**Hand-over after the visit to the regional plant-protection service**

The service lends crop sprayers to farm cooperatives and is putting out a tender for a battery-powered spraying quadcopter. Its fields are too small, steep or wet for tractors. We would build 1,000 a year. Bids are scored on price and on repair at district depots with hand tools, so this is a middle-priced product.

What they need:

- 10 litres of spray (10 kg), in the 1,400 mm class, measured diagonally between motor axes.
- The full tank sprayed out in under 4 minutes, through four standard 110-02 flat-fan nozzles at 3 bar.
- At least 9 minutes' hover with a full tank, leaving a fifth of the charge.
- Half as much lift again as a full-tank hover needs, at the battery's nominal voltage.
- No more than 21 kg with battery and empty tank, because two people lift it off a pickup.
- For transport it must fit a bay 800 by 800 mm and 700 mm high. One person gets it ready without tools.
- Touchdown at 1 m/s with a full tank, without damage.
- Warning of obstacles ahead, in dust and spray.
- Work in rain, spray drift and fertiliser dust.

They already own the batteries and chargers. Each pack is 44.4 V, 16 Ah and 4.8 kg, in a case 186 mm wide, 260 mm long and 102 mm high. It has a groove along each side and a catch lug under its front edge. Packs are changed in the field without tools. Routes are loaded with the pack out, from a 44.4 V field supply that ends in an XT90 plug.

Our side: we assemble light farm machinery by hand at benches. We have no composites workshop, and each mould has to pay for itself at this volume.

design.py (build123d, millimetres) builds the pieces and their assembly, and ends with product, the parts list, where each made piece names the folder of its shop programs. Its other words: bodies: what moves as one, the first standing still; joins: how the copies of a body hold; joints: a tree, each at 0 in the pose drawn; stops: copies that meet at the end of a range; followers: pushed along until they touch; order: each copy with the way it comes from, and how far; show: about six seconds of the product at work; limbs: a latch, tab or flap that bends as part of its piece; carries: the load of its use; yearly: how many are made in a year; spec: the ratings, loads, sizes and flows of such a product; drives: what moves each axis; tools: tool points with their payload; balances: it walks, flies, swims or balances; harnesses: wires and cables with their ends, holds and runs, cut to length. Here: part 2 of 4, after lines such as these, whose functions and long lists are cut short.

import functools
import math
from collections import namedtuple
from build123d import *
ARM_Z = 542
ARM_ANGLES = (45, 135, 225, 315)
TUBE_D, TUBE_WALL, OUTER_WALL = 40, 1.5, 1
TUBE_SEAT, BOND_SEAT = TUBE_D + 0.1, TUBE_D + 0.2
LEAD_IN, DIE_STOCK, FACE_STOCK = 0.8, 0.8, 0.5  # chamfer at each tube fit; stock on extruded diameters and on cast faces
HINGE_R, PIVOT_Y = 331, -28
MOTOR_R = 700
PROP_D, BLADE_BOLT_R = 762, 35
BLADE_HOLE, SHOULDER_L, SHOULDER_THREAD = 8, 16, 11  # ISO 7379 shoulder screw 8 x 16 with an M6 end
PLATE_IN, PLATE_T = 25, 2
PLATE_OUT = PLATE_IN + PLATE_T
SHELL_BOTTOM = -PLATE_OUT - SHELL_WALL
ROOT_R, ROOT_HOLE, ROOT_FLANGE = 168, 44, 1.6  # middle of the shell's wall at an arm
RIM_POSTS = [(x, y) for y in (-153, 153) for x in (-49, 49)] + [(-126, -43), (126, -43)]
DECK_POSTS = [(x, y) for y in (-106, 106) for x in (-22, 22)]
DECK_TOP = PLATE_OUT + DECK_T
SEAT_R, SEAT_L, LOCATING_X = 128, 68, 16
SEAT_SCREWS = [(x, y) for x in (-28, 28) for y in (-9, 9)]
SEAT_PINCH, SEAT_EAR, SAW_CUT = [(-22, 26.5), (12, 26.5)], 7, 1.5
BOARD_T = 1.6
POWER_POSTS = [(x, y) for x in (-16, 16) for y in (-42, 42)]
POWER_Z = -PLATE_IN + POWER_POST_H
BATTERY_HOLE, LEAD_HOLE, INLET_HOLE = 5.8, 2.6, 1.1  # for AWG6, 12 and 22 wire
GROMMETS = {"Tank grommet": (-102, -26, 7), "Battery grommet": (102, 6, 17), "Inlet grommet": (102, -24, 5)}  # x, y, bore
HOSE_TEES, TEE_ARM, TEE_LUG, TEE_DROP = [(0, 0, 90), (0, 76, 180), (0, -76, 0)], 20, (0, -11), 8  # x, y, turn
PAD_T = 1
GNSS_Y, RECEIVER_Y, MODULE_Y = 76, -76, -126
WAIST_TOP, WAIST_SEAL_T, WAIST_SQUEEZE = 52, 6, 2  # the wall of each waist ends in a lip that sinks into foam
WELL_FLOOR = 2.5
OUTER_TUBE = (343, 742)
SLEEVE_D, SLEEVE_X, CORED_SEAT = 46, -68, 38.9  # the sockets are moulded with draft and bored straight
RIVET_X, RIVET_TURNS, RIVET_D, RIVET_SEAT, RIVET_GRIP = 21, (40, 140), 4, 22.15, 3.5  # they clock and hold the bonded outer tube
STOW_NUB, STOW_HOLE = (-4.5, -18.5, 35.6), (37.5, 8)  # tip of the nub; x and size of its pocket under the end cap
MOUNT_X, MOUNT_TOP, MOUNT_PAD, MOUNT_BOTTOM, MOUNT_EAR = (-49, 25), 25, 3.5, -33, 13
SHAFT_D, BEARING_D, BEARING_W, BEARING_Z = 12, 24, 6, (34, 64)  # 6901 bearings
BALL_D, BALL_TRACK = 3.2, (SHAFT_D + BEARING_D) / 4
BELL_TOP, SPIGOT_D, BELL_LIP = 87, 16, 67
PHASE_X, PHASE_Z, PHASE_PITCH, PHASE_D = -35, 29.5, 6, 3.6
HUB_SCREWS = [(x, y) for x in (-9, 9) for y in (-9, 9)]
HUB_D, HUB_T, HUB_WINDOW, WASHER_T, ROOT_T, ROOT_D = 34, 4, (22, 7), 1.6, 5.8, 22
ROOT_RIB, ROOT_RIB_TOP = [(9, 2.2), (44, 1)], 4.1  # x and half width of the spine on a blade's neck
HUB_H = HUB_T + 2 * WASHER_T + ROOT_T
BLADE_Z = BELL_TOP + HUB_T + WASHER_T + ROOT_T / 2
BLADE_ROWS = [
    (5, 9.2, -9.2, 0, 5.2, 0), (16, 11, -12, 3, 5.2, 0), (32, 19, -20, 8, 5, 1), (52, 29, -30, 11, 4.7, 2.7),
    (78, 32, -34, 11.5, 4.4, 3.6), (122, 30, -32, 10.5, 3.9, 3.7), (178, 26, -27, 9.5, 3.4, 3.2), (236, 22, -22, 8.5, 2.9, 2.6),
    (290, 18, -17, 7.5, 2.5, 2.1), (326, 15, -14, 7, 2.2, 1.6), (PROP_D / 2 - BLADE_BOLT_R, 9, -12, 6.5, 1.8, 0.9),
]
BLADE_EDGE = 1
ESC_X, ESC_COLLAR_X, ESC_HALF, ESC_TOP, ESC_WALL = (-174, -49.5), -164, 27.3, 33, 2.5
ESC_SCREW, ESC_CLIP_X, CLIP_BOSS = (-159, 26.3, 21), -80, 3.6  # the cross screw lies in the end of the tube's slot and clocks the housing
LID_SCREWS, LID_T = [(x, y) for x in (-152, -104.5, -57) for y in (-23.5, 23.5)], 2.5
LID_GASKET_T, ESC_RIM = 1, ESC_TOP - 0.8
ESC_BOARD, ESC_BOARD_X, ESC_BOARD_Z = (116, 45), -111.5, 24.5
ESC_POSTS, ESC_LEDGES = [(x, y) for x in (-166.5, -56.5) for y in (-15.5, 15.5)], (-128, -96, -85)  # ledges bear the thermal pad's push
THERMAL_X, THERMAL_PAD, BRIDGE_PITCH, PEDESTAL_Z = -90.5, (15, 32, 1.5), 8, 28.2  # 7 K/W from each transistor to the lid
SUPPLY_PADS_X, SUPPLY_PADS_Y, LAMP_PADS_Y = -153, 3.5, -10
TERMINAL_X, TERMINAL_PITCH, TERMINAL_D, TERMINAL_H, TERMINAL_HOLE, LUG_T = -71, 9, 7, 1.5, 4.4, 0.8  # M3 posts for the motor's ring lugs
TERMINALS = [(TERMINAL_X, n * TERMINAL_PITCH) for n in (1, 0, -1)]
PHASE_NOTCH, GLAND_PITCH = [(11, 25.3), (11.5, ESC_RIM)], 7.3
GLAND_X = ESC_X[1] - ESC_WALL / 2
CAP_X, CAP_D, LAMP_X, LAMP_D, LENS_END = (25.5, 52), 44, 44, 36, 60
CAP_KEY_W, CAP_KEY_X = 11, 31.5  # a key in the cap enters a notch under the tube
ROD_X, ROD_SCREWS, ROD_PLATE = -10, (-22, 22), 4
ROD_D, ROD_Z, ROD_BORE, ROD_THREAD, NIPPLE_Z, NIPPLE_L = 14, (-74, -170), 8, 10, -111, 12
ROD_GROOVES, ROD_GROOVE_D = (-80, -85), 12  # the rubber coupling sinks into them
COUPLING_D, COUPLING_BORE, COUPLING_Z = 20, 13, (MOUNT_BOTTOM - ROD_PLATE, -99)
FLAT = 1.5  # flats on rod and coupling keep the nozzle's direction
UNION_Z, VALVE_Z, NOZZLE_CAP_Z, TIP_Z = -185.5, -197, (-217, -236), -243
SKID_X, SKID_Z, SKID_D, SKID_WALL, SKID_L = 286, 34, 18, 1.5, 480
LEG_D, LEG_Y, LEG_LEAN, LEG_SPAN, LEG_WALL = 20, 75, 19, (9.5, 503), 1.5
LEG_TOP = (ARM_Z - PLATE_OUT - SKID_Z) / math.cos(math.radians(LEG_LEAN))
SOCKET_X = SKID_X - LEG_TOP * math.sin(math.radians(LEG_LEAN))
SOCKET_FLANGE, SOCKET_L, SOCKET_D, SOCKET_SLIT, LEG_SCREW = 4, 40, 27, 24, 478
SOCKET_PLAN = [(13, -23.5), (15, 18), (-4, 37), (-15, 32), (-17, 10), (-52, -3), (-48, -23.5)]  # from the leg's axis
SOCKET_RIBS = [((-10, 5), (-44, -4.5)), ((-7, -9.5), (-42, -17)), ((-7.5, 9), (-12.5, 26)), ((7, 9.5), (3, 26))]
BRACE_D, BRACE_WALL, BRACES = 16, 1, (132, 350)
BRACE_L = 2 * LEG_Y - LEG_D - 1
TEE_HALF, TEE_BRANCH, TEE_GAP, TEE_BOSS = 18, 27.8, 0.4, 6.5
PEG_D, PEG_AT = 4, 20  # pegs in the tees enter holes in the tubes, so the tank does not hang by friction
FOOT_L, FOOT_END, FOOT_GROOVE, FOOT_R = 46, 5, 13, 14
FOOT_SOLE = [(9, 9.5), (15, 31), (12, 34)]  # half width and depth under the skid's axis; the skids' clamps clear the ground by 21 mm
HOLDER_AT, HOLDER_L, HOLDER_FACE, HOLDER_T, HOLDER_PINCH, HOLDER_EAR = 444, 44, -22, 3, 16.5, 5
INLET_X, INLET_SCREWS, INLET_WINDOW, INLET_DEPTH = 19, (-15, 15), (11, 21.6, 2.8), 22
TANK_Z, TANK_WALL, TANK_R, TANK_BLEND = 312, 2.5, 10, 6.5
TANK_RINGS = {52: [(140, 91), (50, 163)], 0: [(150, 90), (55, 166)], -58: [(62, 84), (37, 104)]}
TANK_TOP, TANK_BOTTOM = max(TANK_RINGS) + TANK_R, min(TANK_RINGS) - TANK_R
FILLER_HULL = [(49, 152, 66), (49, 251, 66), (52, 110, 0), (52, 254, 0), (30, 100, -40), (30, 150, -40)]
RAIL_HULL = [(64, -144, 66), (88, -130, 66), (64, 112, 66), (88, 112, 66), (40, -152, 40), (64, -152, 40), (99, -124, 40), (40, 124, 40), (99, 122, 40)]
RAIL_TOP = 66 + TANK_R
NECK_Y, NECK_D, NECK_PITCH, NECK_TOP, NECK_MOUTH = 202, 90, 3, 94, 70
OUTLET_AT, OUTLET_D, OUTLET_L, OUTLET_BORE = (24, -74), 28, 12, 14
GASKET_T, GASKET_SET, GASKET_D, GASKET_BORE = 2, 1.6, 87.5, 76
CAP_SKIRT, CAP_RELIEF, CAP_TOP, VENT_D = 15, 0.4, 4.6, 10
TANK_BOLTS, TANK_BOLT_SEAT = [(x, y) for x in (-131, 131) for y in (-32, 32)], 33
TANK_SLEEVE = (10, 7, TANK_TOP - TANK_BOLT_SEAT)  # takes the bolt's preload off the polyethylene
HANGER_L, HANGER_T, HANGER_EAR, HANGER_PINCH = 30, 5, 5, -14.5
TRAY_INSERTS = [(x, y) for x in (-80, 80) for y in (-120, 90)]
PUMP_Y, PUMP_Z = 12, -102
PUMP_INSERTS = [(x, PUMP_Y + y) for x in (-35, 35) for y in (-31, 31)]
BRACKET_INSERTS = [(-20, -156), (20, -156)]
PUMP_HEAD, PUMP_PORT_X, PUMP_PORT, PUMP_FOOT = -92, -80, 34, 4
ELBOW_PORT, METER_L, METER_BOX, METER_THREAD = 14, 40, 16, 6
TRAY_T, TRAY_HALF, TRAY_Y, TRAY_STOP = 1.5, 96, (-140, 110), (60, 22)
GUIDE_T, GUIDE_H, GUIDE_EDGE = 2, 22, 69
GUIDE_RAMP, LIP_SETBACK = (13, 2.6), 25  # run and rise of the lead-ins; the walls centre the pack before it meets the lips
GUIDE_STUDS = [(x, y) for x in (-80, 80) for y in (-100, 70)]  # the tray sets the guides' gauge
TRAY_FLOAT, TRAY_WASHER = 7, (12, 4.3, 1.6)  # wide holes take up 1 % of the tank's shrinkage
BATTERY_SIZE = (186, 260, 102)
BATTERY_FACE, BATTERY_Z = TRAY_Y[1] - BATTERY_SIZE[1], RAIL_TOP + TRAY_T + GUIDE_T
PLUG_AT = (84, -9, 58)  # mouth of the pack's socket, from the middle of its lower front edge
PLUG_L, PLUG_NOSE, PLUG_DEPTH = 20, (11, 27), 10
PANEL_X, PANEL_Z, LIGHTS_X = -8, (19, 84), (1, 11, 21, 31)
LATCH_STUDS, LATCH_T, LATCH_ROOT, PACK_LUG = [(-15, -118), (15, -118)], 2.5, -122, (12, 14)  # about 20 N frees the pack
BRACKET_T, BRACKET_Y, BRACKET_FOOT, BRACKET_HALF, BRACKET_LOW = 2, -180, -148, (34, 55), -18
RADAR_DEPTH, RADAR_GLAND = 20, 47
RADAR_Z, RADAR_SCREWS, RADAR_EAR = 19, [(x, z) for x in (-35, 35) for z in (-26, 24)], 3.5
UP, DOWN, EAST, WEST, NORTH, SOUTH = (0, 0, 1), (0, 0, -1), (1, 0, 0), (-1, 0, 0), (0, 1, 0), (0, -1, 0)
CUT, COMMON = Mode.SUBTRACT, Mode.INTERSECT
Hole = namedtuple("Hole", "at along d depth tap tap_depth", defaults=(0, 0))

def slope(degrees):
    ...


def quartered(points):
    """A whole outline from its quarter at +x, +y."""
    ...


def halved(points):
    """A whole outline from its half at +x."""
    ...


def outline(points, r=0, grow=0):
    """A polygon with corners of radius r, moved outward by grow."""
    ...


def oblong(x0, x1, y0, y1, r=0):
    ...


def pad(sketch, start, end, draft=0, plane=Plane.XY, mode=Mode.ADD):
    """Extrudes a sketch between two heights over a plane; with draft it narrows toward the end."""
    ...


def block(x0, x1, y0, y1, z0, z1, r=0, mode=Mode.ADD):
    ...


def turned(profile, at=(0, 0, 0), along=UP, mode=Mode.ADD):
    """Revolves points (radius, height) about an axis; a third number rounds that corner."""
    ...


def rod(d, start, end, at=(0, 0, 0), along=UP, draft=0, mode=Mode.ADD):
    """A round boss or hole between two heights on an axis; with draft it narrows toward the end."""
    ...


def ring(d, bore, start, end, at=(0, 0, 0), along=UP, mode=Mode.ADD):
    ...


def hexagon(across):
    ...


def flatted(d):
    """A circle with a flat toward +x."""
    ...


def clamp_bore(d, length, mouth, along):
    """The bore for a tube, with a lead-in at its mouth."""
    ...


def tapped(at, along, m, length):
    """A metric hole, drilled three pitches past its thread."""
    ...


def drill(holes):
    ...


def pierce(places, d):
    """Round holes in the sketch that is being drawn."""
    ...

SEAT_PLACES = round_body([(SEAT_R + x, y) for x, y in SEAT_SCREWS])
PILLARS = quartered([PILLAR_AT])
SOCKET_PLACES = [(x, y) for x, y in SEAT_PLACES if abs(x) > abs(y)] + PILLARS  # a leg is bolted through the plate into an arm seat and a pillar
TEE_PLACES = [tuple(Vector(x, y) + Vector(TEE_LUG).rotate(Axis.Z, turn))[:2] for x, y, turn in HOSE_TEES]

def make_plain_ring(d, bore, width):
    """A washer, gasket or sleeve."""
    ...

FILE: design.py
def make_bearing_inner_ring():
    with BuildPart() as part:
        ring(15.8, SHAFT_D, 0, BEARING_W)
        with Locations((0, 0, BEARING_W / 2)):
            Torus(BALL_TRACK, BALL_D / 2 + 0.05, mode=CUT)
    return part.part


def hub_outline():
    with BuildSketch() as sketch:
        Circle(HUB_D / 2)
        SlotCenterToCenter(2 * BLADE_BOLT_R, ROOT_D)
        fillet(sketch.vertices().filter_by_position(Axis.X, -HUB_D / 2, HUB_D / 2), 8)
        pierce([(0, 0)], SPIGOT_D)
        pierce(HUB_SCREWS, 3.4)
        pierce([(-BLADE_BOLT_R, 0), (BLADE_BOLT_R, 0)], BLADE_HOLE)
        pierce([(-HUB_WINDOW[0], 0), (HUB_WINDOW[0], 0)], HUB_WINDOW[1])
    return sketch.sketch


def make_hub_plate():
    with BuildPart() as part:
        pad(hub_outline(), 0, HUB_T)
    return part.part


HUB_SPACER_HOLES = [Hole((x, y, HUB_H - HUB_T), DOWN, 3.4, HUB_H) for x, y in HUB_SCREWS]


def make_hub_spacer():
    with BuildPart() as part:
        ring(HUB_D, SPIGOT_D, 0, HUB_H - HUB_T)
        drill(HUB_SPACER_HOLES)
    return part.part


def blade_section(x, lead, trail, pitch, thickness, camber):
    """A cambered aerofoil with blunt edges, thickest at a third of its chord."""
    shape = [(0, 0), (0.05, 0.48), (0.16, 0.85), (0.33, 1), (0.55, 0.86), (0.78, 0.5), (1, 0)]
    back, face = (
        [Vector(x, lead + u * (trail - lead), 4 * u * (1 - u) * camber + side * (BLADE_EDGE + v * (thickness - BLADE_EDGE)) / 2).rotate(Axis.X, pitch) for u, v in shape]
        for side in (1, -1)
    )
    curves = [Edge.make_spline(points, parameters=list(range(len(shape)))) for points in (back, face[::-1])]
    return Wire([curves[0], Edge.make_line(back[-1], face[-1]), curves[1], Edge.make_line(face[0], back[0])])


def make_blade_ccw():
    bore, r = BLADE_HOLE / 2 + 0.1, ROOT_D / 2
    with BuildPart() as part:
        add(Solid.make_loft([blade_section(*row) for row in BLADE_ROWS]))
        turned([(bore, -ROOT_T / 2), (r - 0.1, -ROOT_T / 2), (r, 0), (r - 0.1, ROOT_T / 2), (bore, ROOT_T / 2)])
        pad(outline(ROOT_RIB + [(x, -y) for x, y in reversed(ROOT_RIB)]), 1.5, ROOT_RIB_TOP, 15)
    return part.part


def make_blade_cw():
    with BuildPart() as part:
        mirror(make_blade_ccw(), Plane.XZ)
    return part.part


def make_blade_bolt():
    tip = -SHOULDER_L - SHOULDER_THREAD
    with BuildPart() as part:
        turned([(0, tip), (2.3, tip), (3, tip + 0.7), (3, 0), (6.5, 0), (6.5, 5), (6, 5.5), (0, 5.5)])
        rod(BLADE_HOLE - 0.03, -SHOULDER_L, 0)
        pad(hexagon(4), 2.2, 5.5, mode=CUT)
    return part.part


ESC_HOUSING_HOLES = [Hole((ESC_SCREW[0], side * ESC_SCREW[1], ESC_SCREW[2]), (0, -side, 0), 3.2, 5) for side in (1, -1)]


def esc_trough(r, half, inset):
    """A trough round the tube that widens to its lid, with a shelf at the inboard end."""
    (x0, x1), collar, shelf = (ESC_X[0] + inset, ESC_X[1] - inset), ESC_COLLAR_X + inset, ESC_BOARD_Z - ESC_WALL + inset
    with BuildPart() as part:
        with BuildSketch(Plane.YZ.offset(x0)):
            with BuildLine():
                Polyline((r, 0), (half, ESC_RIM), (-half, ESC_RIM), (-r, 0))
                ThreePointArc((-r, 0), (0, -r), (r, 0))
            make_face()
        extrude(amount=x1 - x0)
        pad(outline([(x0, ESC_RIM), (x0 + 0.5, shelf), (collar, shelf), (collar + 0.8, -25), (x1 - 1, -25), (x1, ESC_RIM)]), -40, 40, plane=Plane.XZ, mode=COMMON)
    return part.part


def esc_room():
    return esc_trough(TUBE_SEAT / 2, ESC_HALF - ESC_WALL, ESC_WALL)


def esc_housing_moulding():
    skin, (screw_x, screw_y, screw_z) = esc_trough(SLEEVE_D / 2, ESC_HALF, 0), ESC_SCREW
    with BuildPart() as seats:  # for the cross screw's head and nut
        pad(oblong(screw_x - 3.5, screw_x + 3.5, -screw_y, screw_y), screw_z + 4, screw_z - 3.5, 0.5)
        add(esc_room(), mode=CUT)
    with BuildPart() as part:
        add(skin)
        add(esc_room(), mode=CUT)
        for at in LID_SCREWS:
            rod(6.2, 0, ESC_RIM, at, draft=0.6)
            rod(1.7, ESC_RIM - 7, ESC_RIM, at, mode=CUT)
        for x in ESC_LEDGES:
            for side in (1, -1):
                pad(oblong(x - 1, x + 1, side * (TUBE_SEAT / 2 + 0.2), side * ESC_HALF), 0, ESC_BOARD_Z, 0.6)
        add(skin, mode=COMMON)
        add(seats.part)
        for at in ESC_POSTS[:2]:  # bosses under the shelf
            rod(5.6, ESC_BOARD_Z - 1, ESC_BOARD_Z - 7, at, draft=1)
        for x, y in ESC_POSTS[2:]:  # posts on the end wall
            pad(oblong(x - 2.9, GLAND_X + 0.5, y - 2.9, y + 2.9, 1.5), 0, ESC_BOARD_Z, 0.6)
        for at in ESC_POSTS:
            rod(1.7, ESC_BOARD_Z - 5.5, ESC_BOARD_Z, at, mode=CUT)
        rod(6.6, 1 - SLEEVE_D / 2, -SLEEVE_D / 2 - CLIP_BOSS, (ESC_CLIP_X, 0), draft=2)
        rod(2.4, -SLEEVE_D / 2 - CLIP_BOSS, -TUBE_D / 2 - 1.2, (ESC_CLIP_X, 0), mode=CUT)
        rod(TUBE_SEAT, *ESC_X, along=EAST, mode=CUT)
        pad(outline(halved(PHASE_NOTCH)), ESC_X[1] - 4, ESC_X[1], plane=Plane.YZ, mode=CUT)
    return part.part


def make_esc_housing():
    with BuildPart() as part:
        add(esc_housing_moulding())
        drill(ESC_HOUSING_HOLES)
    return part.part


def make_esc_gasket():
    with BuildPart() as part:
        with BuildSketch():
            add(oblong(*ESC_X, -ESC_HALF, ESC_HALF, 1))
            add(oblong(ESC_X[0] + 4, ESC_X[1] - 4, -20, 20, 2), mode=CUT)
            pierce(LID_SCREWS, 2.4)
        extrude(amount=LID_GASKET_T)
    return part.part


def gland_bores(reach=3):
    with BuildPart() as part:
        for n in (1, 0, -1):
            rod(PHASE_D, -3, reach, (GLAND_X, n * GLAND_PITCH, PHASE_Z), EAST)
    return part.part


def make_phase_grommet():
    """Seals the motor's leads in the housing's notch, and lifts out with them."""
    (low, floor), (high, top) = PHASE_NOTCH
    with BuildPart() as part:
        pad(outline(halved([(low + 0.2, floor - 0.2), (high + 0.2, top)])), GLAND_X - 2, GLAND_X + 2, plane=Plane.YZ)
        for side in (1, -1):
            block(GLAND_X + side * ESC_WALL / 2, GLAND_X + side * (ESC_WALL / 2 + 1), -high - 1.5, high + 1.5, floor - 0.2, top)
        add(gland_bores(), mode=CUT)
    return part.part


def make_phase_terminal():
    with BuildPart() as part:
        ring(TERMINAL_D, 3, 0, TERMINAL_H)
        ring(TERMINAL_HOLE - 0.2, 3, -BOARD_T - 1, 0)
    return part.part


ESC_LID_HOLES = [Hole((x, y, ESC_TOP), UP, 2.4, LID_T + 0.2) for x, y in LID_SCREWS]


def esc_lid_room():
    with BuildPart() as part:
        pad(oblong(ESC_X[0] + 4, ESC_X[1] - 4, -19.2, 19.2, 2), ESC_TOP, ESC_TOP + LID_T, 8)
        pad(oblong(-162.5, -121, -18.4, 18.4, 5), ESC_TOP + LID_T, 50.3, 14)
    return part.part


def esc_lid_casting():
    """Heat sink over the transistors, hump over the capacitors."""
    x0, x1 = ESC_X
    deck = ESC_TOP + 2 * LID_T
    with BuildPart() as part:
        pad(oblong(x0, x1, -ESC_HALF, ESC_HALF, 2), ESC_TOP, ESC_TOP + LID_T, 3)
        pad(oblong(x0 + 2, x1 - 2, -21, 21, 4), ESC_TOP + LID_T, deck, 8)
        pad(oblong(-169, -119, -20.3, 20.3, 6), deck, 52.5, 14)
        for y in range(-18, 19, 6):
            pad(oblong(-116, -64, y - 1.3, y + 1.3, 1), deck, 47, 3)
        add(esc_lid_room(), mode=CUT)
        for x in (THERMAL_X - BRIDGE_PITCH / 2, THERMAL_X + BRIDGE_PITCH / 2):  # a pedestal over each row of transistors
            pad(oblong(x - 3, x + 3, -THERMAL_PAD[1] / 2, THERMAL_PAD[1] / 2, 1), deck - 1, PEDESTAL_Z, 2)
    return part.part


def make_esc_lid():
    with BuildPart() as part:
        add(esc_lid_casting())
        drill(ESC_LID_HOLES)
    return part.part


def make_esc_board():
    with BuildPart() as part:
        with BuildSketch():
            Rectangle(*ESC_BOARD)
            with Locations(*[(x - ESC_BOARD_X, y) for x, y in LID_SCREWS]):
                Rectangle(7.4, 7.4, mode=CUT)
            pierce([(x - ESC_BOARD_X, y) for x, y in ESC_POSTS], 2.4)
            pierce([(SUPPLY_PADS_X - ESC_BOARD_X, side * SUPPLY_PADS_Y) for side in (1, -1)], LEAD_HOLE)
            pierce([(x - ESC_BOARD_X, y) for x, y in TERMINALS], TERMINAL_HOLE)
        extrude(amount=BOARD_T)
    return part.part


def stow_pocket():
    """Blind, so that the tube stays shut."""
    with BuildPart() as part:
        rod(STOW_HOLE[1], 18, 60, (0, 0, STOW_HOLE[0]), SOUTH, draft=-1)
    return part.part


def make_end_cap():
    """Closes the tube and holds the lamp; z runs along the arm from the motor's axis."""
    (start, end), r, wall = CAP_X, CAP_D / 2, OUTER_TUBE[1] - MOTOR_R
    with BuildPart() as part:
        turned([(TUBE_SEAT / 2 + 0.16, start), (r + 0.2, start), (r - 0.05, end - 1), (r - 1, end), (LAMP_D / 2 + 0.13, end), (LAMP_D / 2 + 0.05, LAMP_X),
                (14, LAMP_X), (14, wall), (TUBE_SEAT / 2, wall)])
        pad(oblong(-CAP_KEY_W / 2, CAP_KEY_W / 2, 1 - r, -16.5), wall + 0.5, CAP_KEY_X, 0.6)
        add(stow_pocket(), mode=CUT)
    return part.part


def make_lamp_board():
    with BuildPart() as part:
        rod(LAMP_D - 0.4, 0, BOARD_T)
    return part.part


def make_lamp_lens():
    foot, r = LAMP_X + BOARD_T, LAMP_D / 2
    with BuildPart() as part:
        turned([(0, foot), (r, foot), (r + 0.07, CAP_X[1]), (r - 0.3, LENS_END - 3), (r - 2, LENS_END - 1), (0, LENS_END - 1)])
        for turn in range(0, 360, 45):
            pad(Rot(0, 0, turn) * oblong(9, r + 2.2, -1.3, 1.3, 0.8), CAP_X[1], LENS_END, 2)
        rod(LAMP_D + 6, CAP_X[1], CAP_X[1] + 2, draft=5)
        rod(12, LENS_END - 2, LENS_END, draft=20)
        turned([(0, foot), (r - 2, foot), (r - 2.3, LENS_END - 4), (r - 3.2, LENS_END - 3), (0, LENS_END - 3)], mode=CUT)
    return part.part


# ---------------------------------------------------------------- Drop rods and nozzles


def make_rod_bracket():
    plate = MOUNT_BOTTOM - ROD_PLATE
    with BuildPart() as part:
        pad(outline(quartered([(35, 11), (20, 17)]), 4), MOUNT_BOTTOM, plate, 8)
        rod(26.4, plate, -53, draft=1.5)
        for turn in (45, 135):
            pad(Rot(0, 0, turn) * oblong(-17.5, 17.5, -1.4, 1.4, 0.8), plate, -52, 1.5)
        pad(flatted(COUPLING_D + 0.4), -53, plate, 0.5, mode=CUT)
        for x in ROD_SCREWS:
            rod(3.4, MOUNT_BOTTOM, plate, (x, 0), mode=CUT)
    return part.part


ROD_GRIP = ROD_Z[0] - COUPLING_Z[1]


def make_rod_coupling():
    """z from its lower end. The rod is keyed by its flat and stops on the neck inside."""
    length = COUPLING_Z[0] - COUPLING_Z[1]
    with BuildPart() as part:
        rod(COUPLING_D, 0, length - 16.5)
        pad(flatted(COUPLING_D), 0, length)
        pad(flatted(COUPLING_BORE), 0, ROD_GRIP, mode=CUT)
        rod(8, ROD_GRIP, length, mode=CUT)
        rod(COUPLING_BORE, length, ROD_GRIP + 3, draft=0.5, mode=CUT)
    return part.part


ROD_END = ROD_Z[1] - ROD_THREAD
ROD_PROFILE = [(5.2, ROD_END), (6, ROD_END + 0.8), (6, ROD_Z[1]), (ROD_D / 2, ROD_Z[1]), (ROD_D / 2, ROD_Z[0] - 1), (ROD_D / 2 - 0.6, ROD_Z[0])]  # M12 x 1 nozzle inlet
ROD_RELIEF = (10.6, 2)
ROD_PASSAGE = Hole((0, 0, ROD_END), UP, ROD_BORE, NIPPLE_Z + 4 - ROD_END)
ROD_PORT = tapped((-ROD_D / 2, 0, NIPPLE_Z), EAST, 5, 5.5)


def make_drop_rod():
    with BuildPart() as part:
        turned([(0, ROD_END), *ROD_PROFILE, (0, ROD_Z[0])])
        ring(ROD_D, ROD_RELIEF[0], ROD_Z[1] - ROD_RELIEF[1], ROD_Z[1], mode=CUT)
        for z in ROD_GROOVES:
            ring(ROD_D, ROD_GROOVE_D, z, z + ROD_RELIEF[1], mode=CUT)
        block(ROD_D / 2 - FLAT, ROD_D, -ROD_D, ROD_D, COUPLING_Z[1], ROD_Z[0], mode=CUT)
        drill([ROD_PASSAGE, ROD_PORT])
    return part.part


def make_hose_nipple():
    with BuildPart() as part:
        pad(hexagon(8), 0, 2.5)
        rod(5, -3.5, NIPPLE_L)
        rod(8.5, 3.5, NIPPLE_L)  # union nut that clamps the hose on the barb
        rod(3, -3.5, NIPPLE_L, mode=CUT)
    return part.part


def make_nozzle_nut():
    """The body swivels in it until the fan lies across the flight path; tightened, it clamps the body's flange on the gasket."""
    top, flange = ROD_Z[1], ROD_END - GASKET_SET
    with BuildPart() as part:
        turned([(6, top), (9, top), (10, top - 2), (10, top - 9), (8.2, top - 11), (8.2, UNION_Z), (5.3, UNION_Z), (5.3, flange - 2), (7, flange - 2), (7, flange + 0.5), (6, flange + 0.5)])
    return part.part


def make_nozzle_body():
    """With a diaphragm drip valve toward +y."""
    top, seat = ROD_END - GASKET_SET, NOZZLE_CAP_Z[1] + 6
    with BuildPart() as part:
        turned([(0, top), (6.9, top), (6.9, top - 2), (5.2, top - 2), (5.2, UNION_Z - 0.5), (8, UNION_Z - 1),
                (8, NOZZLE_CAP_Z[0] + 3), (10.5, NOZZLE_CAP_Z[0] + 2), (10.5, NOZZLE_CAP_Z[0]), (9, NOZZLE_CAP_Z[0]), (9, seat), (0, seat)])
        turned([(0, 0), (6, 0), (6.8, 5), (11, 8.5), (16, 8.5), (17, 9.5), (17, 18), (15, 20), (8, 20), (7, 25), (0, 25)], (0, 0, VALVE_Z), NORTH)
        for spot in PolarLocations(17.6, 12).locations:
            rod(3, 11, 21, (spot.position.X, 0, VALVE_Z + spot.position.Y), NORTH, mode=CUT)
        rod(6, top, seat, mode=CUT)
    return part.part


def make_nozzle_cap():
    """Bayonet cap with two wings."""
    top, low = NOZZLE_CAP_Z
    with BuildPart() as part:
        turned([(0, top), (14, top), (14, low + 5), (11, low), (0, low)])
        pad(outline(halved([(19, top - 1), (19, low + 3), (16, low - 2), (11, low - 2), (9, low + 1)]), 1), -2, 2, plane=Plane.XZ)
        rod(18, top, low + 2, mode=CUT)
        rod(9, top, low, mode=CUT)
    return part.part


def make_nozzle_tip():
    seat = NOZZLE_CAP_Z[1] + 2
    with BuildPart() as part:
        turned([(2.5, seat + 2), (7.5, seat + 2), (7.5, seat), (4.5, seat), (4.5, TIP_Z + 3), (2.5, TIP_Z), (0.6, TIP_Z), (0.6, TIP_Z + 2.5), (2.5, TIP_Z + 4)])
        pad(outline(halved([(1, TIP_Z), (0, TIP_Z + 2)])), -5, 5, plane=Plane.YZ, mode=CUT)
    return part.part


# ---------------------------------------------------------------- Landing gear


def cross_hole(tube, z, d=PEG_D):
    """A hole through both walls of a tube along z."""
    return Hole((tube / 2, 0, z), WEST, d, tube + 1)


LEG_HOLES = [cross_hole(LEG_D, LEG_SCREW, 4.1), *(cross_hole(LEG_D, z) for z in (PEG_AT, *BRACES))]
SKID_HOLES = [cross_hole(SKID_D, SKID_L / 2 + end * LEG_Y) for end in (-1, 1)]
BRACE_HOLES = [cross_hole(BRACE_D, BRACE_L / 2 + end * (LEG_Y - PEG_AT)) for end in (-1, 1)]


def drilled_tube(d, wall, span, holes):
    with BuildPart() as part:
        ring(d, d - 2 * wall, *span)
        drill(holes)
    return part.part


def make_leg():
    return drilled_tube(LEG_D, LEG_WALL, LEG_SPAN, LEG_HOLES)


def make_skid():
    return drilled_tube(SKID_D, SKID_WALL, (0, SKID_L), SKID_HOLES)


def make_leg_brace():
    return drilled_tube(BRACE_D, BRACE_WALL, (0, BRACE_L), BRACE_HOLES)


def make_skid_foot():
    """z runs onto the skid from its end, y points at the ground."""
    r = FOOT_R
    with BuildPart() as part:
        turned([(0, -FOOT_END), (r - 4, -FOOT_END), (r - 1, -3), (r, 1), (r, FOOT_GROOVE - 1), (r - 0.6, FOOT_GROOVE), (r, FOOT_GROOVE + 1), (r, 28), (r - 2.5, FOOT_L - FOOT_END),
                (SKID_D / 2 + 0.05, FOOT_L - FOOT_END), (SKID_D / 2 + 0.05, 0), (0, 0)])
        pad(outline(halved(FOOT_SOLE)), 2, 27)
    return part.part


def tee_screw(run, branch):
    return branch / 2 + 5.7, run / 2 + 7


def tee_bores(run, branch):
    with BuildPart() as part:
        rod(run, -TEE_HALF - 40, TEE_HALF + 40, along=EAST)
        rod(branch, 0.5 if branch < run else 3, TEE_BRANCH + 40, along=NORTH)
    return part.part


def tee_half(run, branch):
    """Half a clamp for a tube along x and a branch along y. Its twin is the same piece, turned over about y."""
    x, y = tee_screw(run, branch)
    with BuildPart() as part:
        rod(25.4, -TEE_HALF - 1, TEE_HALF + 1, along=EAST)
        rod(branch + 5, 0, TEE_BRANCH + 1, along=NORTH)
        pad(oblong(-TEE_HALF, TEE_HALF, -20, TEE_BRANCH), TEE_GAP, 15, 2, mode=COMMON)
        pad(oblong(-x - 1, x + 1, 5, y + 2, 1), TEE_GAP, 3.4, 2)
        for side, d in ((1, 3.1), (-1, 2.3)):
            rod(6.8, TEE_GAP, TEE_BOSS, (side * x, y), draft=1)
            rod(d, 0, TEE_BOSS, (side * x, y), mode=CUT)
        add(tee_bores(run, branch), mode=CUT)
        for tube, at in ((run, 0), (branch, PEG_AT)):
            rod(PEG_D - 0.15, tube / 2 + 0.5, tube / 2 - 2, (0, at))
    return part.part


def make_skid_tee():
    return tee_half(SKID_D, LEG_D)


def make_brace_tee():
    return tee_half(LEG_D, BRACE_D)


SOCKET_FACE = Plane(Rot(0, LEG_LEAN, 0))  # the underside of the bottom plate, seen from the leg


def socket_holes(hand=1):
    screws = [(x - SOCKET_X, hand * (y - LEG_Y)) for x, y in SOCKET_PLACES if x > 0 and y > 0]
    return [
        Hole((0, 0, -SOCKET_L), UP, LEG_D, SOCKET_L - LEG_TOP + LEG_SPAN[1]),
        *(Hole(tuple(SOCKET_FACE.from_local_coords(at)), tuple(-SOCKET_FACE.z_dir), 4.3, SOCKET_FLANGE + 0.3) for at in screws),
        cross_hole(SOCKET_D, LEG_SCREW - LEG_TOP, 4.1),
    ]


def leg_socket_moulding():
    """z runs up the leg; the flange leans. The barrel is slit into two jaws, which the cross bolt draws onto the leg."""
    r, top, bore = SOCKET_D / 2, 20, LEG_D / 2 - 0.5
    wide = r + (top + LEG_TOP - LEG_SCREW - 3.5) * slope(0.6)
    with BuildPart() as ribs:
        for start, end in SOCKET_RIBS:
            with BuildSketch(mode=Mode.PRIVATE) as rib:
                SlotCenterPoint((Vector(start) + Vector(end)) / 2, end, 3)
            pad(rib.sketch, top, -SOCKET_L, 0.6)
        turned([(0, top), (r + 43, top), (r, -23), (0, -23)], mode=COMMON)
    with BuildPart() as part:
        rod(2 * wide - 0.4, top, -SOCKET_L, draft=0.6)
        pad(oblong(-wide, wide, -4.6, 4.6), top, -SOCKET_L, 0.6)  # seats for the bolt's head and nut
        add(ribs.part)
        split(bisect_by=SOCKET_FACE, keep=Keep.BOTTOM)
        drop = SOCKET_FLANGE / math.cos(math.radians(LEG_LEAN))
        loft([SOCKET_FACE * outline(SOCKET_PLAN, 4), Pos(0, 0, -drop) * (SOCKET_FACE * outline(SOCKET_PLAN, 3.9, -0.1))])
        turned([(0, -SOCKET_L), (LEG_D / 2 + LEAD_IN, -SOCKET_L), (bore, LEAD_IN + 0.5 - SOCKET_L), (bore - 0.8, top), (0, top)], mode=CUT)
        pad(oblong(-1, 1, -r - 1, r + 1), -SOCKET_L, SOCKET_SLIT - SOCKET_L, 0.6, mode=CUT)
    return part.part


def make_leg_socket():
    with BuildPart() as part:
        add(leg_socket_moulding())
        drill(socket_holes())
    return part.part


def make_mirrored_leg_socket():
    with BuildPart() as part:
        mirror(make_leg_socket(), Plane.XZ)
    return part.part


HOLDER_BORE = LEG_D + 0.15
HOLDER_HOLES = [Hole((HOLDER_EAR, HOLDER_PINCH, 0), WEST, 3.4, HOLDER_EAR - 0.5), tapped((-HOLDER_EAR, HOLDER_PINCH, 0), EAST, 3, HOLDER_EAR + 0.5)]


def holder_section():
    with BuildSketch() as sketch:
        Circle(LEG_D / 2 + 2)
        add(oblong(-12, INLET_X + 9, HOLDER_FACE, HOLDER_FACE + HOLDER_T, 1))
        add(oblong(-1.5, 1.5, HOLDER_FACE + 1, 0))
        add(oblong(-HOLDER_EAR, HOLDER_EAR, 0, HOLDER_PINCH + 4.5, 1))
        Circle((HOLDER_BORE - DIE_STOCK) / 2, mode=CUT)
    return sketch.sketch


def make_inlet_holder():
    with BuildPart() as part:
        pad(holder_section(), -HOLDER_L / 2, HOLDER_L / 2)
        clamp_bore(HOLDER_BORE, HOLDER_L, (0, 0, HOLDER_L / 2), DOWN)
        block(-SAW_CUT / 2, SAW_CUT / 2, 0, 2 * LEG_D, -HOLDER_L, HOLDER_L, mode=CUT)
        with BuildSketch(Plane.XZ.offset(-HOLDER_FACE)):
            with Locations((INLET_X, 0)):
                RectangleRounded(*INLET_WINDOW)
            with Locations(*[(INLET_X, z) for z in INLET_SCREWS]):
                Circle(1.5)
        extrude(amount=-HOLDER_T, mode=CUT)
        drill(HOLDER_HOLES)
    return part.part


def make_supply_inlet():
    """XT90 panel socket with a potted back shell; its flange is on z = 0."""
    with BuildPart() as part:
        block(-7, 7, -19, 19, 0, 3, 5)
        block(-5.3, 5.3, -10.6, 10.6, -INLET_DEPTH, 5, 2.6)
        for y in (-5.5, 5.5):
            rod(6.5, -8, 5, (0, y), mode=CUT)
        for y in INLET_SCREWS:
            rod(3.2, 0, 3, (0, y), mode=CUT)
    return part.part


# ---------------------------------------------------------------- Tank, pump, battery and radar


def swollen(points, r):
    with BuildPart() as part:
        ConvexPolyhedron(points)
        offset(amount=r, kind=Kind.ARC)
    return part.part


TANK_INSERTS = [
    *(((x, y, RAIL_TOP), DOWN) for x, y in TRAY_INSERTS),
    *(((x, y, TANK_TOP), DOWN) for x, y in BRACKET_INSERTS),
    *(((x, y, TANK_BOTTOM), UP) for x, y in PUMP_INSERTS),
]
TANK_HOLES = [Hole((0, NECK_Y, RAIL_TOP), DOWN, NECK_MOUTH, 6), Hole((*OUTLET_AT, TANK_BOTTOM), UP, OUTLET_BORE, 6)]


def tank_hull(inset):
    """The belly, with the filler and the two rails for the battery blended in."""
    filler = [(side * x, y, z) for x, y, z in FILLER_HULL for side in (1, -1)]
    rails = [[(side * x, y, z) for x, y, z in RAIL_HULL] for side in (1, -1)]
    with BuildPart() as part:
        add(swollen([(x, y, z) for z, quarter in TANK_RINGS.items() for x, y in quartered(quarter)], TANK_R - inset))
        for points in (filler, *rails):
            add(swollen(points, TANK_R - inset))
            fillet(part.edges(Select.NEW), 1.5 + inset)
    return part.part


@functools.cache
def tank_form(inset):
    """The tank as a solid, inset from its skin."""
    edge, cove, bore = 1 + inset / 4, 1 + inset, TANK_SLEEVE[0] / 2 + 0.6
    with BuildPart() as part:
        add(tank_hull(inset))
        for x, y in TANK_BOLTS:  # a tube through the tank for each bolt, over a pocket for its head
            seat, top = TANK_BOLT_SEAT + inset, TANK_TOP - inset
            turned([(0, -60), (13 + inset, -60), (11 + inset, seat, cove), (bore + inset, seat, edge), (bore + 0.6 + inset, top, edge), (11, top), (11, top + 6), (0, top + 6)], (x, y, 0), mode=CUT)
            fillet(part.edges(Select.LAST).filter_by(lambda rim: rim.bounding_box().max.Z < 0), TANK_BLEND - inset)
        for at, way in TANK_INSERTS:  # blind pockets for M4 inserts
            r = 2.5 + inset
            turned([(0, -6), (r + 2.2, -6), (r + 2.2, inset), (r, inset, 0.6 * inset), (r, 9 + inset, cove), (0, 9 + inset)], at, way, CUT)
    return part.part


def make_tank():
    with BuildPart() as part:
        add(tank_form(0))
        drill(TANK_HOLES)
        add(tank_form(TANK_WALL), mode=CUT)
    return part.part


def make_tank_sleeve():
    return make_plain_ring(*TANK_SLEEVE)


def filler_cap_moulding():
    top = CAP_TOP
    with BuildPart() as part:
        turned([(0, -CAP_SKIRT), (NECK_D / 2 + 3.3, -CAP_SKIRT), (NECK_D / 2 + 2.9, top - 1.5), (NECK_D / 2 + 1.4, top), (0, top)])
        for turn in range(0, 360, 30):  # grip ribs
            pad(Rot(0, 0, turn) * oblong(NECK_D / 2, NECK_D / 2 + 6.5, -1.3, 1.3, 1), -CAP_SKIRT, top - 2, 1)
        for turn in range(0, 360, 90):
            pad(Rot(0, 0, turn) * oblong(13, 42, -1.1, 1.1, 0.8), top, top + 4, 2)
        rod(NECK_D - NECK_PITCH, -CAP_SKIRT, GASKET_SET, draft=0.6, mode=CUT)
        rod(VENT_D, 0, top, mode=CUT)
    return part.part

def make_filler_cap():
    """z from the top of the neck."""
    with BuildPart() as part:
        add(filler_cap_moulding())
        rod(NECK_D, -CAP_SKIRT, CAP_RELIEF, mode=CUT)
    return part.part


def make_weld_boss(d, bore, length):
    """A threaded fitting that is spun onto the tank."""
    with BuildPart() as part:
        ring(d, bore, 0, length)
        ring(d + 6, bore, 0, 2)
    return part.part


def make_cap_gasket():
    return make_plain_ring(GASKET_D, GASKET_BORE, GASKET_T)


def make_cap_vent():
    """Duckbill breather: its lips let air in as fast as the pump draws, and shut against slosh."""
    with BuildPart() as part:
        turned([(0, -6), (4.7, -6), (VENT_D / 2 + 0.35, -3.1), (VENT_D / 2, -3.1), (VENT_D / 2, 0), (9, 0), (9, 3), (7, 5), (0, 5)])
        pad(outline(halved([(2.8, -6), (0.7, -14)])), -3.5, 3.5, plane=Plane.XZ)
        pad(outline(halved([(2.1, -6), (0.05, -14)])), -2.8, 2.8, plane=Plane.XZ, mode=CUT)
        rod(4, -6, 5, mode=CUT)
    return part.part


def make_filler_strainer():
    r = NECK_MOUTH / 2 - 0.3
    with BuildPart() as part:
        turned([(0, -45), (r - 6, -45), (r, 0), (r + 3, 0), (r + 3, 1.3), (r - 1, 1.3), (r - 7, -44), (0, -44)])
    return part.part


def make_outlet_elbow():
    """Union nut and elbow; z from the end of the tank's outlet, the port toward -x."""
    drop = PUMP_Z - TANK_BOTTOM + OUTLET_L
    with BuildPart() as part:
        turned([(0, 9), (17, 9), (17, -4), (9, -7), (9, drop - 7), (7, drop - 9), (0, drop - 9)])
        rod(17, 0, ELBOW_PORT, (0, 0, drop), WEST)
        rod(OUTLET_D, -GASKET_SET, 9, mode=CUT)
        rod(10, drop - 5.5, 0, mode=CUT)
        rod(8, 0, ELBOW_PORT, (0, 0, drop), WEST, mode=CUT)
        rod(12, ELBOW_PORT - METER_THREAD - GASKET_SET, ELBOW_PORT, (0, 0, drop), WEST, mode=CUT)
    return part.part


def make_flow_meter():
    """In-line turbine meter; z runs with the flow from the shoulder of its M12 x 1 inlet."""
    with BuildPart() as part:
        turned([(4, -METER_THREAD), (6, -METER_THREAD), (6, 0), (8, 0), (8, 16), (10.5, 17), (10.5, 31), (8.5, 32), (8.5, METER_L), (4, METER_L)])
        block(-6, 6, 6, METER_BOX, 18, 30, 1.5)
    return part.part


def make_pump():
    """Brushless diaphragm pump with its driver, along x."""
    foot = TANK_BOTTOM - PUMP_Z
    with BuildPart() as part:
        turned([(0, -58), (19, -58), (19, -48), (24, -48), (24, 46), (26, 47), (26, 59), (23, 62), (0, 62)], along=EAST)
        pad(oblong(-22, 22, -21, 21, 8), PUMP_HEAD, -57, plane=Plane.YZ)
        rod(18, -PUMP_PORT, PUMP_PORT, (PUMP_PORT_X, 0, 0), NORTH)
        for x in sorted({x for x, _ in PUMP_INSERTS}):
            block(x - 6, x + 6, -14, 14, 15, foot)
            block(x - 6, x + 6, -38, 38, foot - PUMP_FOOT, foot, 3)
        for x, y in PUMP_INSERTS:
            rod(5, foot - PUMP_FOOT, foot, (x, y - PUMP_Y), mode=CUT)
        rod(8, -PUMP_PORT, PUMP_PORT, (PUMP_PORT_X, 0, 0), NORTH, mode=CUT)
        turned([(0, -70), (12, -70), (12, -59.9), (3.03, -59.9), (3.03, -30.1), (13, -30.1), (13, 30.1), (3.03, 30.1), (3.03, 42), (1.5, 42), (1.5, 62), (0, 62)], along=EAST, mode=CUT)
    return part.part


def make_pump_rotor():
    with BuildPart() as part:
        rod(6, -62, 41, along=EAST)
        rod(24, -30, 30, along=EAST)
        rod(16, -68, -61, (0, 0, 1.5), EAST)  # eccentric that works the diaphragm
    return part.part


HANGER_X = SKID_X - BRACES[1] * math.sin(math.radians(LEG_LEAN))
HANGER_Z = SKID_Z + BRACES[1] * math.cos(math.radians(LEG_LEAN))
HANGER_RISE = TANK_Z + TANK_TOP + HANGER_T / 2 - HANGER_Z
HANGER_BORE = BRACE_D + 0.1
HANGER_HOLES = [
    Hole((TANK_BOLTS[-1][0] - HANGER_X, 0, HANGER_RISE + HANGER_T / 2), DOWN, 6.6, HANGER_T + 1),
    Hole((HANGER_EAR, 0, HANGER_PINCH), WEST, 3.4, HANGER_EAR - 0.5),
    tapped((-HANGER_EAR, 0, HANGER_PINCH), EAST, 3, HANGER_EAR + 0.5),
]


def hanger_section():
    """A ring round the upper brace, with pinch ears below and a leaf for the tank's bolt."""
    end, half = HANGER_HOLES[0].at[0] - 7.5, HANGER_T / 2
    with BuildSketch() as sketch:
        Circle(BRACE_D / 2 + 2.5)
        add(outline([(0, -half), (0, half), (-22, HANGER_RISE + half), (end, HANGER_RISE + half), (end, HANGER_RISE - half), (-23, HANGER_RISE - half)], 1))
        add(oblong(-HANGER_EAR, HANGER_EAR, HANGER_PINCH - 4, 0, 1))
        Circle((HANGER_BORE - DIE_STOCK) / 2, mode=CUT)
    return sketch.sketch


def make_tank_hanger():
    with BuildPart() as part:
        pad(hanger_section(), -HANGER_L / 2, HANGER_L / 2, plane=Plane.XZ)
        clamp_bore(HANGER_BORE, HANGER_L, (0, -HANGER_L / 2, 0), NORTH)
        block(-SAW_CUT / 2, SAW_CUT / 2, -HANGER_L, HANGER_L, 0, -2 * BRACE_D, mode=CUT)
        drill(HANGER_HOLES)
    return part.part


def tray_floor(end):
    """The slotted floor of the tray, with the back stop laid flat as far as end."""
    front, back = TRAY_Y[0], TRAY_Y[1] - 4
    with BuildSketch() as sketch:
        add(oblong(-TRAY_HALF, TRAY_HALF, front, back, 4))
        add(oblong(-TRAY_STOP[0], TRAY_STOP[0], back, end))
        add(oblong(-PACK_LUG[0] - 2, PACK_LUG[0] + 2, front - 5, BATTERY_FACE + PACK_LUG[1] + 1, 2), mode=CUT)
        pierce(TRAY_INSERTS, TRAY_FLOAT)
        for side in (1, -1):
            with Locations(*[(side * 41, y) for y in range(-89, 81, 21)]):
                SlotOverall(56, 11, side * 30, mode=CUT)
    return sketch.sketch


TRAY_HOLES = [Hole((*at, TRAY_T), DOWN, 3, TRAY_T + 1) for at in LATCH_STUDS + GUIDE_STUDS]


def make_battery_tray():
    t, y = TRAY_T, TRAY_Y[1]
    with BuildPart() as part:
        ring(4 * t, 2 * t, -TRAY_STOP[0], TRAY_STOP[0], (0, y - t, 2 * t), EAST)
        block(-TRAY_HALF, TRAY_HALF, y - t, y + t, 0, 2 * t, mode=COMMON)
        block(-TRAY_STOP[0], TRAY_STOP[0], y, y + t, 2 * t, TRAY_STOP[1])
        pad(tray_floor(y - t), 0, t)
        drill(TRAY_HOLES)
    return part.part


GUIDE_L, GUIDE_Y = TRAY_Y[1] - TRAY_Y[0] - 10, sum(TRAY_Y) / 2
GUIDE_WALL = BATTERY_SIZE[0] / 2 + 0.4
GUIDE_HOLES = [Hole((x, y - GUIDE_Y, GUIDE_T), DOWN, d, GUIDE_T + 1) for places, d in ((GUIDE_STUDS, 3.1), (TRAY_INSERTS, 15)) for x, y in places if x > 0]


def guide_ramps(end):
    """Tip and root, in y and z, of the lead-in on the floor and of that under the lip."""
    (run, rise), y = GUIDE_RAMP, GUIDE_L / 2
    return [[(end * at, z), (end * (at - run), z + way * rise)] for at, z, way in ((y, 0.3, 1), (y - LIP_SETBACK, GUIDE_H - 0.3, -1))]


def guide_section():
    x, t = GUIDE_WALL, GUIDE_T
    return outline([(GUIDE_EDGE, 0), (x + t, 0), (x + t, GUIDE_H), (x - 5, GUIDE_H), (x - 5, GUIDE_H - t), (x, GUIDE_H - t), (x, t), (GUIDE_EDGE, t)], 0.5)


def make_battery_guide():
    with BuildPart() as part:
        pad(guide_section(), -GUIDE_L / 2, GUIDE_L / 2, plane=Plane.XZ)
        for end in (1, -1):
            (tip, root), (lip_tip, lip_root) = guide_ramps(end)
            for points in ([tip, root, (tip[0], root[1])], [lip_root, lip_tip, (lip_tip[0], GUIDE_H), (tip[0], GUIDE_H), (tip[0], lip_root[1])]):
                pad(outline(points), GUIDE_EDGE, GUIDE_WALL, plane=Plane.YZ, mode=CUT)
        drill(GUIDE_HOLES)
    return part.part


def make_battery_latch():
    """A spring tongue under the tray, which the thumb presses down. The pack's lug pulls on its window in the tongue's own plane."""
    y, (half, length) = BATTERY_FACE - 0.5, PACK_LUG
    with BuildPart() as part:
        with BuildSketch():
            add(outline(halved([(24, LATCH_ROOT + 14), (24, y + 20), (29, y + 6), (29, y - 8), (20, y - 17)]), 3))
            add(oblong(-half - 2, half + 2, y, y + length + 1, 1), mode=CUT)
            pierce(LATCH_STUDS, 3.6)
        extrude(amount=LATCH_T)
    return part.part


def battery_panel():
    return outline(quartered([(38, 14), (9, 14), (5, 10)]), 2)


def make_battery():
    """Cased pack; the origin is the middle of its lower front edge."""
    (half, length, high), (px, py, pz), (wide, tall) = (BATTERY_SIZE[0] / 2, *BATTERY_SIZE[1:]), PLUG_AT, PLUG_NOSE
    (lug, ramp), drop = PACK_LUG, RAIL_TOP - LATCH_T - BATTERY_Z
    low, top = GUIDE_H - 2 * GUIDE_T - 0.3, GUIDE_H - GUIDE_T + 0.5
    with BuildPart() as part:
        block(-half, half, 0, length, 0, high, 8)
        chamfer(part.edges().group_by(Axis.Z)[-1], 3)
        for y in (14, length - 34):  # bumpers
            pad(oblong(-half - 5, half + 5, GUIDE_H + 2, high + 1, 4), -y, -y - 20, plane=Plane.XZ)
        for side in (1, -1):
            block(side * (half - 5.5), side * half, 0, length, low, top, mode=CUT)  # groove for the guide's lip
            pad(outline([(length - 20, low), (length, low - 3), (length, top + 3), (length - 20, top)]), side * (half - 7), side * half, plane=Plane.YZ, mode=CUT)  # its flared mouth
            block(side * 75, side * 85, 0, length, 0, 4.5, mode=CUT)  # clears the guide's nuts
            block(PANEL_X + side * 52, PANEL_X + side * 54, 0, 1, 0, high, mode=CUT)
        pad(outline([(length - 12, 0), (length, 0), (length, 4)]), -half, half, plane=Plane.YZ, mode=CUT)  # lead-in under the nose
        for z in PANEL_Z:
            pad(Pos(PANEL_X, z) * battery_panel(), 0, -1, plane=Plane.XZ, mode=CUT)
        pad(outline([(-88, 2), (-84, -14), (66, -14), (69, 2), (62, 2), (60, -9), (-78, -9), (-81, 2)], 1.5), 41, 63)  # handle
        pad(outline([(0, 0), (0, drop), (2, drop), (ramp, drop + LATCH_T + 0.8), (ramp, 0)]), -lug, lug, plane=Plane.YZ)  # lug for the latch
        block(70, px, py - 8, 4, pz - 17, pz + 17, 2)  # socket
        block(px - PLUG_DEPTH - 0.5, px, py - wide / 2, py + wide / 2, pz - tall / 2, pz + tall / 2, mode=CUT)
    return part.part


def make_battery_plug():
    """z runs out of the pack's socket."""
    wide, tall = PLUG_NOSE
    with BuildPart() as part:
        pad(oblong(-8, 8, -16, 16, 3), 0, PLUG_L, 2)
        block(-wide / 2, wide / 2, -tall / 2, tall / 2, -PLUG_DEPTH, 0, 2)
    return part.part


def make_battery_panel(gauge):
    """A face plate of the pack; the upper one has the button and the four charge lights."""
    with BuildPart() as part:
        pad(battery_panel(), -1, 0.6)
        if gauge:
            ring(13, 10.5, -0.2, 0.6, (-17, 0, 0), mode=CUT)
            for x in LIGHTS_X:
                rod(4, -1, 0.6, (x, 0), mode=CUT)
        else:
            block(19, 29, -7, -3, -0.4, 0.6, 1.5, mode=CUT)
    return part.part


def make_charge_light():
    with BuildPart() as part:
        rod(4, -1, 0.9)
    return part.part


def bracket_face(top):
    """The upright of the radar bracket, from the start of its bend at height top."""
    with BuildSketch() as sketch:
        add(outline(halved([(BRACKET_HALF[1], BRACKET_LOW), (BRACKET_HALF[0] + 6, top - 5), (BRACKET_HALF[0], top - 3), (BRACKET_HALF[0], top)])))
        fillet(sketch.vertices().group_by(Axis.Y)[0], 3)
    return sketch.sketch


BRACKET_HOLES = [Hole((x, BRACKET_Y, RADAR_Z + z), NORTH, 4.2, BRACKET_T + 1) for x, z in RADAR_SCREWS]


def make_radar_bracket():
    t, half = BRACKET_T, BRACKET_HALF[0]
    with BuildPart() as part:
        ring(4 * t, 2 * t, -half, half, (0, BRACKET_Y + 2 * t, TANK_TOP - t), EAST)
        block(-half, half, BRACKET_Y, BRACKET_Y + 2 * t, TANK_TOP - t, TANK_TOP + t, mode=COMMON)
        block(-half, half, BRACKET_Y + 2 * t, BRACKET_FOOT, TANK_TOP, TANK_TOP + t)
        pad(bracket_face(TANK_TOP - t), -BRACKET_Y, -BRACKET_Y - t, plane=Plane.XZ)
        for at in BRACKET_INSERTS:
            rod(4.5, TANK_TOP, TANK_TOP + t, at, mode=CUT)
        drill(BRACKET_HOLES)
    return part.part


def make_radar():
    """Six-sided radar; z looks away from the tank, y is up."""
    with BuildPart() as part:
        pad(outline(quartered([(43, 2), (26, 32)]), 2.5), 0, RADAR_DEPTH, 3)
        for x, y in RADAR_SCREWS:
            block(x * 0.6, x * 1.12, y - 4, y + 4, 0, RADAR_EAR, 3)
            rod(3.4, 0, RADAR_EAR, (x, y), mode=CUT)
            rod(6.4, RADAR_EAR, RADAR_DEPTH, (x, y), mode=CUT)
        turned([(0, 28), (8, 28), (8, RADAR_GLAND - 3), (5, RADAR_GLAND), (0, RADAR_GLAND)], (0, 0, RADAR_DEPTH / 2), NORTH)
    return part.part


# ---------------------------------------------------------------- Standard fasteners

HEADS = {  # diameter, height, key
    "ISO4762": {3: (5.5, 3, 2.5), 4: (7, 4, 3), 5: (8.5, 5, 4), 6: (10, 6, 5)},
    "ISO7380": {3: (5.7, 1.65, 2), 4: (7.6, 2.2, 2.5), 5: (9.5, 2.75, 3), 6: (10.5, 3.3, 4)},
    "TAPPING": {2.2: (4.2, 1.8, 1.6), 2.9: (5.5, 2.4, 2.2)},
}
LOCKNUTS = {3: (5.5, 2.4, 4), 4: (7, 3.2, 5), 5: (8, 4.7, 6.2), 6: (10, 5.2, 7)}  # across flats, height of the hexagon, height


@functools.cache
def make_screw(name):
    standard, size = name.split()
    d, length = map(float, size.lstrip("M").split("x"))
    across, high, key = HEADS[standard][d]
    r = across / 2
    crown = {
        "ISO4762": [(r, 0.9 * high), (0.9 * r, high)],
        "ISO7380": [(r, 0.15 * high), (0.9 * r, 0.42 * high), (0.72 * r, 0.76 * high), (0.48 * r, high)],
        "TAPPING": [(r, 0.58 * high), (0.66 * r, high)],
    }[standard]
    tip = [(0.1 * d, -length), (d / 2, 0.8 * d - length)] if standard == "TAPPING" else [(0.38 * d, -length), (d / 2, 0.12 * d - length)]
    with BuildPart() as part:
        turned([(0, -length), *tip, (d / 2, 0), (r, 0), *crown, (0, high)])
        pad(hexagon(key), 0.45 * high, high, mode=CUT)
    return part.part


def make_locknut(d):
    across, flats, high = LOCKNUTS[d]
    with BuildPart() as part:
        pad(hexagon(across), 0, flats)
        rod(0.94 * across, flats, high, draft=15)
        rod(d, 0, high, mode=CUT)
    return part.part


def make_nut():
    with BuildPart() as part:
        pad(hexagon(5.5), 0, 2.4)
        rod(3, 0, 2.4, mode=CUT)
    return part.part


def make_clinch_nut():
    with BuildPart() as part:
        ring(6.3, 3, 0, 1.5)
        ring(4.2, 3, -0.9, 0)
    return part.part


def make_stud(length):
    with BuildPart() as part:
        rod(3, 0, length)
    return part.part


def make_rivet():
    head = [(RIVET_D / 2, 0), (3.5, 0), (2.9, 1.2), (1.6, 2.1), (0, 2.4)]
    with BuildPart() as part:
        turned([*((r, -RIVET_GRIP - z) for r, z in reversed(head)), *head])
    return part.part


def make_insert():
    with BuildPart() as part:
        ring(5, 4, -8, 0)
    return part.part


# ---------------------------------------------------------------- Where each copy stands


def aim(at, way=UP):
    """The place of a piece whose z axis points that way."""
    return Location(Plane((*at, 0)[:3], z_dir=way))


def heads(holes, proud=0):
    """Places of the screws that go into these holes."""
    return [aim(tuple(Vector(h.at) - Vector(h.along) * proud), tuple(-Vector(h.along))) for h in holes]


def on(frames, *places):
    return [frame * place for frame in frames for place in places or [Location()]]


def level(points, z, way=UP):
    return [aim((x, y, z), way) for x, y in points]


BODY = [Pos(0, 0, ARM_Z)]
ARMS = [Location((0, 0, ARM_Z), (0, 0, angle)) for angle in ARM_ANGLES]
SEATS, HINGES, MOTORS = (on(ARMS, Pos(r, 0, 0)) for r in (SEAT_R, HINGE_R, MOTOR_R))
ROTORS = on(MOTORS, Rot(0, 0, 90))
BLADE_PIVOTS = on(ROTORS, *(Rot(0, 0, turn) * Pos(BLADE_BOLT_R, 0, 0) for turn in (0, 180)))
BLADES = on(BLADE_PIVOTS, Pos(0, 0, BLADE_Z))
RODS = on(MOTORS, Pos(ROD_X, 0, 0))
NOZZLES = [Location(tuple(place.position), (0, 0, 0 if place.position.Y > 0 else 180)) for place in RODS]
SIDES = [Rot(0, 0, turn) for turn in (0, 180)]
LADDERS = on(SIDES, Location((SKID_X, 0, SKID_Z), (0, -LEG_LEAN, 0)))
LEGS = on(LADDERS, Pos(0, -LEG_Y, 0), Pos(0, LEG_Y, 0))
HALVES = [Location(), Rot(0, 180, 0)]
SKID_TEES = on(on(LEGS, Location(Plane.YZ)), *HALVES)
BRACE_TEES = on(on(LADDERS, *(Location(Plane((0, end * LEG_Y, at), (0, 0, end), EAST)) for at in BRACES for end in (-1, 1))), *HALVES)
HOLDER = on(LEGS[:1], Pos(0, 0, HOLDER_AT))
INLET = on(HOLDER, Location(Plane((INLET_X, HOLDER_FACE, 0), EAST, SOUTH)))
HANGERS = on(SIDES, *(Pos(HANGER_X, y, HANGER_Z) for x, y in TANK_BOLTS if x > 0))
TANK = [Pos(0, 0, TANK_Z)]
NECK = on(TANK, Pos(0, NECK_Y, NECK_TOP))
OUTLET = on(TANK, Pos(*OUTLET_AT, TANK_BOTTOM - OUTLET_L))
METER = on(TANK, Location(Plane((OUTLET_AT[0] - ELBOW_PORT, OUTLET_AT[1], PUMP_Z), SOUTH, WEST)))
PUMP = on(TANK, Pos(0, PUMP_Y, PUMP_Z))
RADAR = on(TANK, Location(Plane((0, BRACKET_Y, RADAR_Z), EAST, SOUTH)))
PACK = on(TANK, Pos(0, BATTERY_FACE, BATTERY_Z))
PANELS = on(PACK, *(Location(Plane((PANEL_X, 0, z), EAST, SOUTH)) for z in PANEL_Z))
TEES = on(BODY, *(Location((x, y, -PLATE_OUT - TEE_DROP), (0, 0, turn)) for x, y, turn in HOSE_TEES))
CONTROLLER, GNSS, RECEIVER = (on(BODY, Pos(0, y, DECK_TOP + PAD_T)) for y in (0, GNSS_Y, RECEIVER_Y))
MODULE = on(BODY, Pos(0, MODULE_Y, PAD_T - PLATE_IN))

PLACES = {
    "Canopy": BODY,
    "Canopy screw": on(BODY, *level(RIM_POSTS, PLATE_OUT + WELL_FLOOR)),
    "Canopy seal": on(BODY, Pos(0, 0, PLATE_OUT)),
    "Waist seal": on(BODY, Pos(0, 0, PLATE_OUT), Location((0, 0, PLATE_OUT + WAIST_SEAL_T), (0, 180, 0))),
    "Body shell": BODY,
    "Shell screw": on(BODY, *level(RIM_POSTS, SHELL_BOTTOM, DOWN)),
    "Root ring": on(ARMS, aim((ROOT_R, 0), EAST)),
    "Bottom plate": on(BODY, Pos(0, 0, -PLATE_OUT)),
    "Plate nut": on(BODY, *level(TEE_PLACES, -PLATE_IN)),
    "Top plate": on(BODY, Pos(0, 0, PLATE_IN)),
    "Plate spacer": on(BODY, *level(RIM_POSTS + DECK_POSTS, -PLATE_IN)),
    "Spacer screw": on(BODY, *level(DECK_POSTS, -PLATE_OUT, DOWN)),
    "Leg pillar": on(BODY, *level(PILLARS, -PLATE_IN)),
    "Pillar screw": on(BODY, *level(PILLARS, PLATE_OUT)),
    "Avionics deck": on(BODY, Pos(0, 0, PLATE_OUT)),
    "Deck screw": on(BODY, *level(DECK_POSTS, DECK_TOP)),
    "Arm seat": SEATS,
    "Seat lower screw": on(BODY, *level([at for at in SEAT_PLACES if at not in SOCKET_PLACES], -PLATE_OUT, DOWN)),
    "Seat upper screw": on(SEATS, *level(SEAT_SCREWS, PLATE_OUT)),
    "Seat pinch screw": on(SEATS, *level(SEAT_PINCH, SEAT_EAR)),
    "Arm locating screw": on(SEATS, Pos(LOCATING_X, 0, PLATE_IN)),
    "Power board": on(BODY, Pos(0, 0, POWER_Z)),
    "Board spacer": on(BODY, *level(POWER_POSTS, -PLATE_IN)),
    "Board lower screw": on(BODY, *level(POWER_POSTS, -PLATE_OUT, DOWN)),
    "Board upper screw": on(BODY, *level(POWER_POSTS, POWER_Z + BOARD_T)),
    **{name: on(BODY, Pos(x, y, -PLATE_OUT)) for name, (x, y, _) in GROMMETS.items()},
    "Flight controller": CONTROLLER,
    "Satellite receiver": GNSS,
    "Radio receiver": RECEIVER,
    "Power module": MODULE,
